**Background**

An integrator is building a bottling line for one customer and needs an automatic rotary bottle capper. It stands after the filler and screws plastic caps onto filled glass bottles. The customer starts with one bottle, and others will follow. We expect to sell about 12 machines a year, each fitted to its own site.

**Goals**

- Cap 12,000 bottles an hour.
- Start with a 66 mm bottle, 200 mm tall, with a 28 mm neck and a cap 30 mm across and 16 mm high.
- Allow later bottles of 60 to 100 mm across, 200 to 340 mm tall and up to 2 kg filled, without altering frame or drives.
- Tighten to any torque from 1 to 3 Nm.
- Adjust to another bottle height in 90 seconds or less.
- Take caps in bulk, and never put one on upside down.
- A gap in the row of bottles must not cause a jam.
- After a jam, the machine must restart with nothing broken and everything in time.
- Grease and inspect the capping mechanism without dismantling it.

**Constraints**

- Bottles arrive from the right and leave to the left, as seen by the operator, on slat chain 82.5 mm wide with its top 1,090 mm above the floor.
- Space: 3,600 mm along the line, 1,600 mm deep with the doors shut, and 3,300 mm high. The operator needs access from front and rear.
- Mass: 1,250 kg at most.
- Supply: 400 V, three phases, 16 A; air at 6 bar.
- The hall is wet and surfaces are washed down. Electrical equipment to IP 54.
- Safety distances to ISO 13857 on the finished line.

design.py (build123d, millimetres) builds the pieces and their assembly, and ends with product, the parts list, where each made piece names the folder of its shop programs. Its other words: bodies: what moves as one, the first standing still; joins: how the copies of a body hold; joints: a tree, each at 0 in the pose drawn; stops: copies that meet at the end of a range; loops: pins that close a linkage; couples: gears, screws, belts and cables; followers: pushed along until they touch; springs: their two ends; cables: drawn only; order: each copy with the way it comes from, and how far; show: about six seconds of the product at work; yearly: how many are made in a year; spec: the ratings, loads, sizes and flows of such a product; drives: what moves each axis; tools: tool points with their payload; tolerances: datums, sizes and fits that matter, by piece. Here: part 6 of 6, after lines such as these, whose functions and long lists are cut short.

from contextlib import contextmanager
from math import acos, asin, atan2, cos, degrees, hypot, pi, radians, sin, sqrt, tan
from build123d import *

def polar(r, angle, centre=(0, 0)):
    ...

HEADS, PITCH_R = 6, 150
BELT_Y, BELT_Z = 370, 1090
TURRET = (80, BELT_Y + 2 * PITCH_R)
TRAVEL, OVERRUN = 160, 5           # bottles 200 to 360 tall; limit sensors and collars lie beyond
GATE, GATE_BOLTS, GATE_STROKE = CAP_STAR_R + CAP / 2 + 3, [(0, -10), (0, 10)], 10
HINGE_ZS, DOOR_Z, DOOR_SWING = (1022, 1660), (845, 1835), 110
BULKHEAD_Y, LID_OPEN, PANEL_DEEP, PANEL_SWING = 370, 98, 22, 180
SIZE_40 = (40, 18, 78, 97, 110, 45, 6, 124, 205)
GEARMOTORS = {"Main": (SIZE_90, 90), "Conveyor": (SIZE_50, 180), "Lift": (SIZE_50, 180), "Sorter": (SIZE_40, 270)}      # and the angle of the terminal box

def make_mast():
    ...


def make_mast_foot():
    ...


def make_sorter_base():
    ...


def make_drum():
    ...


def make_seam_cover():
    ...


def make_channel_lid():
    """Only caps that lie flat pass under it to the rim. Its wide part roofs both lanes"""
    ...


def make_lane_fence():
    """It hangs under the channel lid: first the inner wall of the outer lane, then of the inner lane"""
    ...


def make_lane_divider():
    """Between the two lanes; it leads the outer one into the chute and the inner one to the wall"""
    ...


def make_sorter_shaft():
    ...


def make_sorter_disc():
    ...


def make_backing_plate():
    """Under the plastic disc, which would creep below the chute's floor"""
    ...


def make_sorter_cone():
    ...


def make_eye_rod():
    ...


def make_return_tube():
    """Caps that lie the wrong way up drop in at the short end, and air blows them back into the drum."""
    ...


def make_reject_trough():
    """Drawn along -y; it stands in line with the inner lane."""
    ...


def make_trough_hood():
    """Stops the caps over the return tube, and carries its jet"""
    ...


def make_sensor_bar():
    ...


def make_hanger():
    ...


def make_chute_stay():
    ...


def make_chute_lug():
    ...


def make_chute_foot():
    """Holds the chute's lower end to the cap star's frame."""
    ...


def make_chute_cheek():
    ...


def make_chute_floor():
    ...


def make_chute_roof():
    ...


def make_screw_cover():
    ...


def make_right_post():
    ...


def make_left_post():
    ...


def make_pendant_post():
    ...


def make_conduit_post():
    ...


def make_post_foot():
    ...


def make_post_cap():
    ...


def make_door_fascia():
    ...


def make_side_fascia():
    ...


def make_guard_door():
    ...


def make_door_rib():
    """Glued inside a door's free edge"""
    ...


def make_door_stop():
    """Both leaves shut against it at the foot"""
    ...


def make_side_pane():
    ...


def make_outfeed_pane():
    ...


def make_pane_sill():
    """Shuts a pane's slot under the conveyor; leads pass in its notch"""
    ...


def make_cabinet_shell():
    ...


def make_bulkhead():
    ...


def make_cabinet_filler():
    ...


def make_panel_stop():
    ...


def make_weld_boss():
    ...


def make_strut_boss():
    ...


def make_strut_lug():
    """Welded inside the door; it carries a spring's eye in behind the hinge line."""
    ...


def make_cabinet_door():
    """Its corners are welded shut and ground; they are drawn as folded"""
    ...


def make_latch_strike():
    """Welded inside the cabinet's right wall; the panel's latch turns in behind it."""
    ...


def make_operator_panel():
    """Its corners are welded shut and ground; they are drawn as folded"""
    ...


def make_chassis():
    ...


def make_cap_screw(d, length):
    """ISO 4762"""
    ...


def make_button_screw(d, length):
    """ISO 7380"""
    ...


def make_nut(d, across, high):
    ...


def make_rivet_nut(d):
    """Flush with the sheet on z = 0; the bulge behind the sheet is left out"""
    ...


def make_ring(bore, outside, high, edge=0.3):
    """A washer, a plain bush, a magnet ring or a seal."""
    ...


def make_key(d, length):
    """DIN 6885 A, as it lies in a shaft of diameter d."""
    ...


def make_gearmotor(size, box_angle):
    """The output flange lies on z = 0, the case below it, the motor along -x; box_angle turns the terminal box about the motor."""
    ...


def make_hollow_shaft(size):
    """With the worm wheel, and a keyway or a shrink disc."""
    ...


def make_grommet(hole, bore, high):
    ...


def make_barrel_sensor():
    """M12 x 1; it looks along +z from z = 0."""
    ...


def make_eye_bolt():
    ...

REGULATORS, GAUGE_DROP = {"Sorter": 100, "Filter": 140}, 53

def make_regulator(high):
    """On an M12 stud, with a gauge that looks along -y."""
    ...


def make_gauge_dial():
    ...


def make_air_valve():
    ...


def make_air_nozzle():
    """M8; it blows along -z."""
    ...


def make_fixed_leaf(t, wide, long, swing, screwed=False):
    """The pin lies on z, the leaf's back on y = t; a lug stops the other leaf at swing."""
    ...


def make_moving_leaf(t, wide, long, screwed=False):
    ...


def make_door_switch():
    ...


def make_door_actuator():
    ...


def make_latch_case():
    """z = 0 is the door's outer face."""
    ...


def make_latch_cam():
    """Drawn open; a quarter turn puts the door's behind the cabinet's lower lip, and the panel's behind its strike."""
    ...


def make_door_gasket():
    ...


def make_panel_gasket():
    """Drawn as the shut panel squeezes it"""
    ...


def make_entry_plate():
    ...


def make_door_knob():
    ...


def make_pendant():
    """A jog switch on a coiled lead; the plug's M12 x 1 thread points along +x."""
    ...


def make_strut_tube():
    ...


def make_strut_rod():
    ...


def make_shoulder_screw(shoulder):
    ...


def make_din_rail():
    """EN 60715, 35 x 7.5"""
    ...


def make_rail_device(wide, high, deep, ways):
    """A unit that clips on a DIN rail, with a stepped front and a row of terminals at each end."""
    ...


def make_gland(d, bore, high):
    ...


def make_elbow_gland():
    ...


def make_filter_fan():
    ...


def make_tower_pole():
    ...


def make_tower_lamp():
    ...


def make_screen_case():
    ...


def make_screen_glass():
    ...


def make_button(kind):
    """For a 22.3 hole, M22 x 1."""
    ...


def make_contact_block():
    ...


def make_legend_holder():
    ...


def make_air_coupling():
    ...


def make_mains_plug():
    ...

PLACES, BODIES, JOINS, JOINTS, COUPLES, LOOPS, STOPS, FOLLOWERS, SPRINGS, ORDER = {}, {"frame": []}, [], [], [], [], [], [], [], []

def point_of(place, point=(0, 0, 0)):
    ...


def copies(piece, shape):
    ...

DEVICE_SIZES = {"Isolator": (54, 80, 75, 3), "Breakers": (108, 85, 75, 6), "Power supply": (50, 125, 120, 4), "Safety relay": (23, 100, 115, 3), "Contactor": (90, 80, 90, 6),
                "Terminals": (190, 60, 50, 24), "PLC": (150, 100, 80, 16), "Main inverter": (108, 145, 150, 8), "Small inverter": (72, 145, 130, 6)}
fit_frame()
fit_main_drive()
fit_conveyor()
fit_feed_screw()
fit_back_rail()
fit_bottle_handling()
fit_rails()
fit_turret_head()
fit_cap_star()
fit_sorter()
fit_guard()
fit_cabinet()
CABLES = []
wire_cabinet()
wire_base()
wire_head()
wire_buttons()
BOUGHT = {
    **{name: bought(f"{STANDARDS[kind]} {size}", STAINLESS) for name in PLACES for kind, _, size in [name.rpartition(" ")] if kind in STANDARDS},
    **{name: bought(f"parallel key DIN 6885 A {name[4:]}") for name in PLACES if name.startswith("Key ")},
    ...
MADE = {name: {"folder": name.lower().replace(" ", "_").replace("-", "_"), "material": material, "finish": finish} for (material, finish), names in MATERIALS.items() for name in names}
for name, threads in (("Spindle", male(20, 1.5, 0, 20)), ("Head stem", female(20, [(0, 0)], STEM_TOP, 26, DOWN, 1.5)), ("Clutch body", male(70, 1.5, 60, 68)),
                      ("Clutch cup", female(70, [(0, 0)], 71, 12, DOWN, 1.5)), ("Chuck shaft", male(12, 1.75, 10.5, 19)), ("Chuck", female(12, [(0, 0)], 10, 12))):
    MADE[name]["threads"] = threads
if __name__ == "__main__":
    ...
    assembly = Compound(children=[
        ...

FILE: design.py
        *copies("Screw M4x25", make_cap_screw(4, 25)),  # Screw M4x25
        *copies("Sorter base", make_sorter_base()),  # Sorter base
        *copies("Drum", make_drum()),  # Drum
        *copies("Seam cover", make_seam_cover()),  # Seam cover
        *copies("Mast", make_mast()),  # Mast
        *copies("Mast foot", make_mast_foot()),  # Mast foot
        *copies("Hanger", make_hanger()),  # Hanger
        *copies("Chute stay", make_chute_stay()),  # Chute stay
        *copies("Sensor bar", make_sensor_bar()),  # Sensor bar
        *copies("Reject trough", make_reject_trough()),  # Reject trough
        *copies("Return tube", make_return_tube()),  # Return tube
        *copies("Trough hood", make_trough_hood()),  # Trough hood
        *copies("Weld boss", make_weld_boss()),  # Weld boss
        *copies("Air nozzle", make_air_nozzle()),  # Air nozzle
        *copies("Sorter gearmotor", make_gearmotor(*GEARMOTORS["Sorter"])),  # Sorter gearmotor
        *copies("Sorter output", make_hollow_shaft(SIZE_40)),  # Sorter output
        *copies("Sorter shaft", make_sorter_shaft()),  # Sorter shaft
        *copies("Key 6x6x32", make_key(18, 32)),  # Key 6x6x32
        *copies("Sorter disc", make_sorter_disc()),  # Sorter disc
        *copies("Sorter cone", make_sorter_cone()),  # Sorter cone
        *copies("Screw M6x60", make_cap_screw(6, 60)),  # Screw M6x60
        *copies("Backing plate", make_backing_plate()),  # Backing plate
        *copies("Lane fence", make_lane_fence()),  # Lane fence
        *copies("Lane divider", make_lane_divider()),  # Lane divider
        *copies("Channel lid", make_channel_lid()),  # Channel lid
        *copies("Button screw M6x16", make_button_screw(6, 16)),  # Button screw M6x16
        *copies("Chute floor", make_chute_floor()),  # Chute floor
        *copies("Chute cheek", make_chute_cheek()),  # Chute cheek
        *copies("Chute roof", make_chute_roof()),  # Chute roof
        *copies("Chute lug", make_chute_lug()),  # Chute lug
        *copies("Chute foot", make_chute_foot()),  # Chute foot
        *copies("Cap sensor", make_barrel_sensor()),  # Cap sensor
        *copies("Eye rod", make_eye_rod()),  # Eye rod
        *copies("Eye bolt", make_eye_bolt()),  # Eye bolt
        *copies("Sorter regulator", make_regulator(REGULATORS["Sorter"])),  # Sorter regulator
        *copies("Sorter dial", make_gauge_dial()),  # Sorter dial
        *copies("Air valve", make_air_valve()),  # Air valve
        *copies("Lead grommet", make_grommet(10, 6, 3)),  # Lead grommet
        *copies("Screw cover", make_screw_cover()),  # Screw cover
        *copies("Right post", make_right_post()),  # Right post
        *copies("Post foot", make_post_foot()),  # Post foot
        *copies("Post cap", make_post_cap()),  # Post cap
        *copies("Pendant post", make_pendant_post()),  # Pendant post
        *copies("Conduit post", make_conduit_post()),  # Conduit post
        *copies("Left post", make_left_post()),  # Left post
        *copies("Door fascia", make_door_fascia()),  # Door fascia
        *copies("Side fascia", make_side_fascia()),  # Side fascia
        *copies("Rivet nut M4", make_rivet_nut(4)),  # Rivet nut M4
        *copies("Side pane", make_side_pane()),  # Side pane
        *copies("Outfeed pane", make_outfeed_pane()),  # Outfeed pane
        *copies("Pane sill", make_pane_sill()),  # Pane sill
        *copies("Door stop", make_door_stop()),  # Door stop
        *copies("Screw M6x45", make_cap_screw(6, 45)),  # Screw M6x45
        *copies("Door rib", make_door_rib()),  # Door rib
        *copies("Button screw M4x16", make_button_screw(4, 16)),  # Button screw M4x16
        *copies("Door switch", make_door_switch()),  # Door switch
        *copies("Screw M4x45", make_cap_screw(4, 45)),  # Screw M4x45
        *copies("Guard door", make_guard_door()),  # Guard door
        *copies("Door hinge fixed", make_fixed_leaf(9, 35, 95, DOOR_SWING, True)),  # Door hinge fixed
        *copies("Door hinge moving", make_moving_leaf(9, 35, 95, True)),  # Door hinge moving
        *copies("Door knob", make_door_knob()),  # Door knob
        *copies("Door actuator", make_door_actuator()),  # Door actuator
        *copies("Button screw M4x12", make_button_screw(4, 12)),  # Button screw M4x12
        *copies("Conduit grommet", make_grommet(40, 33, 22)),  # Conduit grommet
        *copies("Pendant", make_pendant()),  # Pendant
        *copies("Filter regulator", make_regulator(REGULATORS["Filter"])),  # Filter regulator
        *copies("Filter dial", make_gauge_dial()),  # Filter dial
        *copies("Nut M12", make_nut(12, 18, 10.8)),  # Nut M12
        *copies("Cabinet shell", make_cabinet_shell()),  # Cabinet shell
        *copies("Bulkhead", make_bulkhead()),  # Bulkhead
        *copies("Strut boss", make_strut_boss()),  # Strut boss
        *copies("Strut lug", make_strut_lug()),  # Strut lug
        *copies("Cabinet filler", make_cabinet_filler()),  # Cabinet filler
        *copies("Panel stop", make_panel_stop()),  # Panel stop
        *copies("Latch strike", make_latch_strike()),  # Latch strike
        *copies("Cabinet door", make_cabinet_door()),  # Cabinet door
        *copies("Lid hinge fixed", make_fixed_leaf(5, 18, 60, LID_OPEN)),  # Lid hinge fixed
        *copies("Lid hinge moving", make_moving_leaf(5, 18, 60)),  # Lid hinge moving
        *copies("Latch case", make_latch_case()),  # Latch case
        *copies("Latch cam", make_latch_cam()),  # Latch cam
        *copies("Button screw M4x10", make_button_screw(4, 10)),  # Button screw M4x10
        *copies("Door gasket", make_door_gasket()),  # Door gasket
        *copies("Strut rod", make_strut_rod()),  # Strut rod
        *copies("Strut tube", make_strut_tube()),  # Strut tube
        *copies("Shoulder screw", make_shoulder_screw(10)),  # Shoulder screw
        *copies("Chassis", make_chassis()),  # Chassis
        *copies("DIN rail", make_din_rail()),  # DIN rail
        *copies("Screw M4x12", make_cap_screw(4, 12)),  # Screw M4x12
        *copies("Isolator", make_rail_device(*DEVICE_SIZES["Isolator"])),  # Isolator
        *copies("Breakers", make_rail_device(*DEVICE_SIZES["Breakers"])),  # Breakers
        *copies("Power supply", make_rail_device(*DEVICE_SIZES["Power supply"])),  # Power supply
        *copies("Safety relay", make_rail_device(*DEVICE_SIZES["Safety relay"])),  # Safety relay
        *copies("Contactor", make_rail_device(*DEVICE_SIZES["Contactor"])),  # Contactor
        *copies("Terminals", make_rail_device(*DEVICE_SIZES["Terminals"])),  # Terminals
        *copies("PLC", make_rail_device(*DEVICE_SIZES["PLC"])),  # PLC
        *copies("Main inverter", make_rail_device(*DEVICE_SIZES["Main inverter"])),  # Main inverter
        *copies("Small inverter", make_rail_device(*DEVICE_SIZES["Small inverter"])),  # Small inverter
        *copies("Filter fan", make_filter_fan()),  # Filter fan
        *copies("Screw M4x30", make_cap_screw(4, 30)),  # Screw M4x30
        *copies("Outlet filter", make_filter_fan()),  # Outlet filter
        *copies("Entry plate", make_entry_plate()),  # Entry plate
        *copies("Screw M4x20", make_cap_screw(4, 20)),  # Screw M4x20
        *copies("Cable gland", make_gland(20, 13, 30)),  # Cable gland
        *copies("Gland nut M20", make_nut(20, 26, 6)),  # Gland nut M20
        *copies("Conduit gland", make_gland(40, 34, 40)),  # Conduit gland
        *copies("Gland nut M40", make_nut(40, 50, 7)),  # Gland nut M40
        *copies("Head gland", make_elbow_gland()),  # Head gland
        *copies("Tower pole", make_tower_pole()),  # Tower pole
        *copies("Green lamp", make_tower_lamp()),  # Green lamp
        *copies("Amber lamp", make_tower_lamp()),  # Amber lamp
        *copies("Red lamp", make_tower_lamp()),  # Red lamp
        *copies("Operator panel", make_operator_panel()),  # Operator panel
        *copies("Panel gasket", make_panel_gasket()),  # Panel gasket
        *copies("Panel hinge fixed", make_fixed_leaf(5, 18, 60, 180)),  # Panel hinge fixed
        *copies("Panel hinge moving", make_moving_leaf(5, 18, 60)),  # Panel hinge moving
        *copies("Screen case", make_screen_case()),  # Screen case
        *copies("Screen glass", make_screen_glass()),  # Screen glass
        *copies("Screw M4x8", make_cap_screw(4, 8)),  # Screw M4x8
        *copies("Legend holder", make_legend_holder()),  # Legend holder
        *copies("Selector", make_button("turn")),  # Selector
        *copies("White button", make_button("push")),  # White button
        *copies("Blue button", make_button("push")),  # Blue button
        *copies("Green button", make_button("push")),  # Green button
        *copies("Red button", make_button("push")),  # Red button
        *copies("Stop legend", make_ring(22.3, 60, 1.5, 0)),  # Stop legend
        *copies("Stop button", make_button("stop")),  # Stop button
        *copies("Black button", make_button("push")),  # Black button
        *copies("Contact block", make_contact_block()),  # Contact block
        *copies("Mains plug", make_mains_plug()),  # Mains plug
        *copies("Air coupling", make_air_coupling()),  # Air coupling
    ])

product = {
    "name": "Rotary bottle capper with six magnetic heads",
    "yearly": 12,
    "pieces": {name: MADE.get(name) or BOUGHT[name] for name in PLACES},
    "bodies": BODIES, "joins": JOINS, "joints": JOINTS, "stops": STOPS, "loops": LOOPS, "couples": COUPLES, "followers": FOLLOWERS, "springs": SPRINGS,
    "cables": CABLES,
    "order": ORDER,
    "tolerances": {"together": [["Turret hub", "Turret gear"]]},      # their dowel holes are reamed with the gear screwed on
    # At 12,000 bottles an hour the turret makes 33.3 of its 35 rpm, and the bottles 31.4 of the chain's 37 m a minute.
    "drives": [
        {"joint": "turret", "by": ["Main gearmotor-1", "Main output-1"], "rated": 280, "peak": 450, "speed": 200, "brake": True},
        {"joint": "height", "by": ["Lift gearmotor-1", "Lift output-1"], "rated": 8000, "peak": 12000, "speed": 2.7},
        {"joint": "sorter", "by": ["Sorter gearmotor-1", "Sorter output-1"], "rated": 18, "peak": 30, "speed": 420},
        {"joint": "head shaft", "by": ["Conveyor gearmotor-1", "Conveyor output-1"], "rated": 30, "peak": 48, "speed": 560},
        {"joint": "cap gate", "by": ["Gate cylinder-1", "Gate rod-1"], "rated": 60, "peak": 68, "speed": 100}],
    "tools": [{"on": "Platform-1", "at": [*polar(PITCH_R, 90, TURRET), BELT_Z], "payload_kg": 2}],
    "show": [{"move": {"cap gate": GATE_STROKE, "sorter": 180, "head shaft": 180}, "seconds": 0.5},
             {"move": {"height": TRAVEL / 2, "sorter": 540, "head shaft": 540}, "seconds": 1},
             {"move": {"height": 0, "cap gate": 0, "sorter": 900, "head shaft": 900}, "seconds": 1},
             {"move": {"turret": 360, "sorter": 2160, "head shaft": 2160}, "seconds": 4, "steady": True}],
    # IP 54 is to be tested; door and panel of the cabinet each have a gasket and a latch, and their welded corners are drawn as folded
    "spec": {"grams": 1100000, "volts": 400, "watts": 2300, "ip": 54,
             "flows": [{"of": "air", "bar": 6, "in": point_of(jet, (0, 0, 10)), "out": point_of(jet, (0, 0, -13)), "bore": 2} for jet in PLACES["Air nozzle"]]},
}
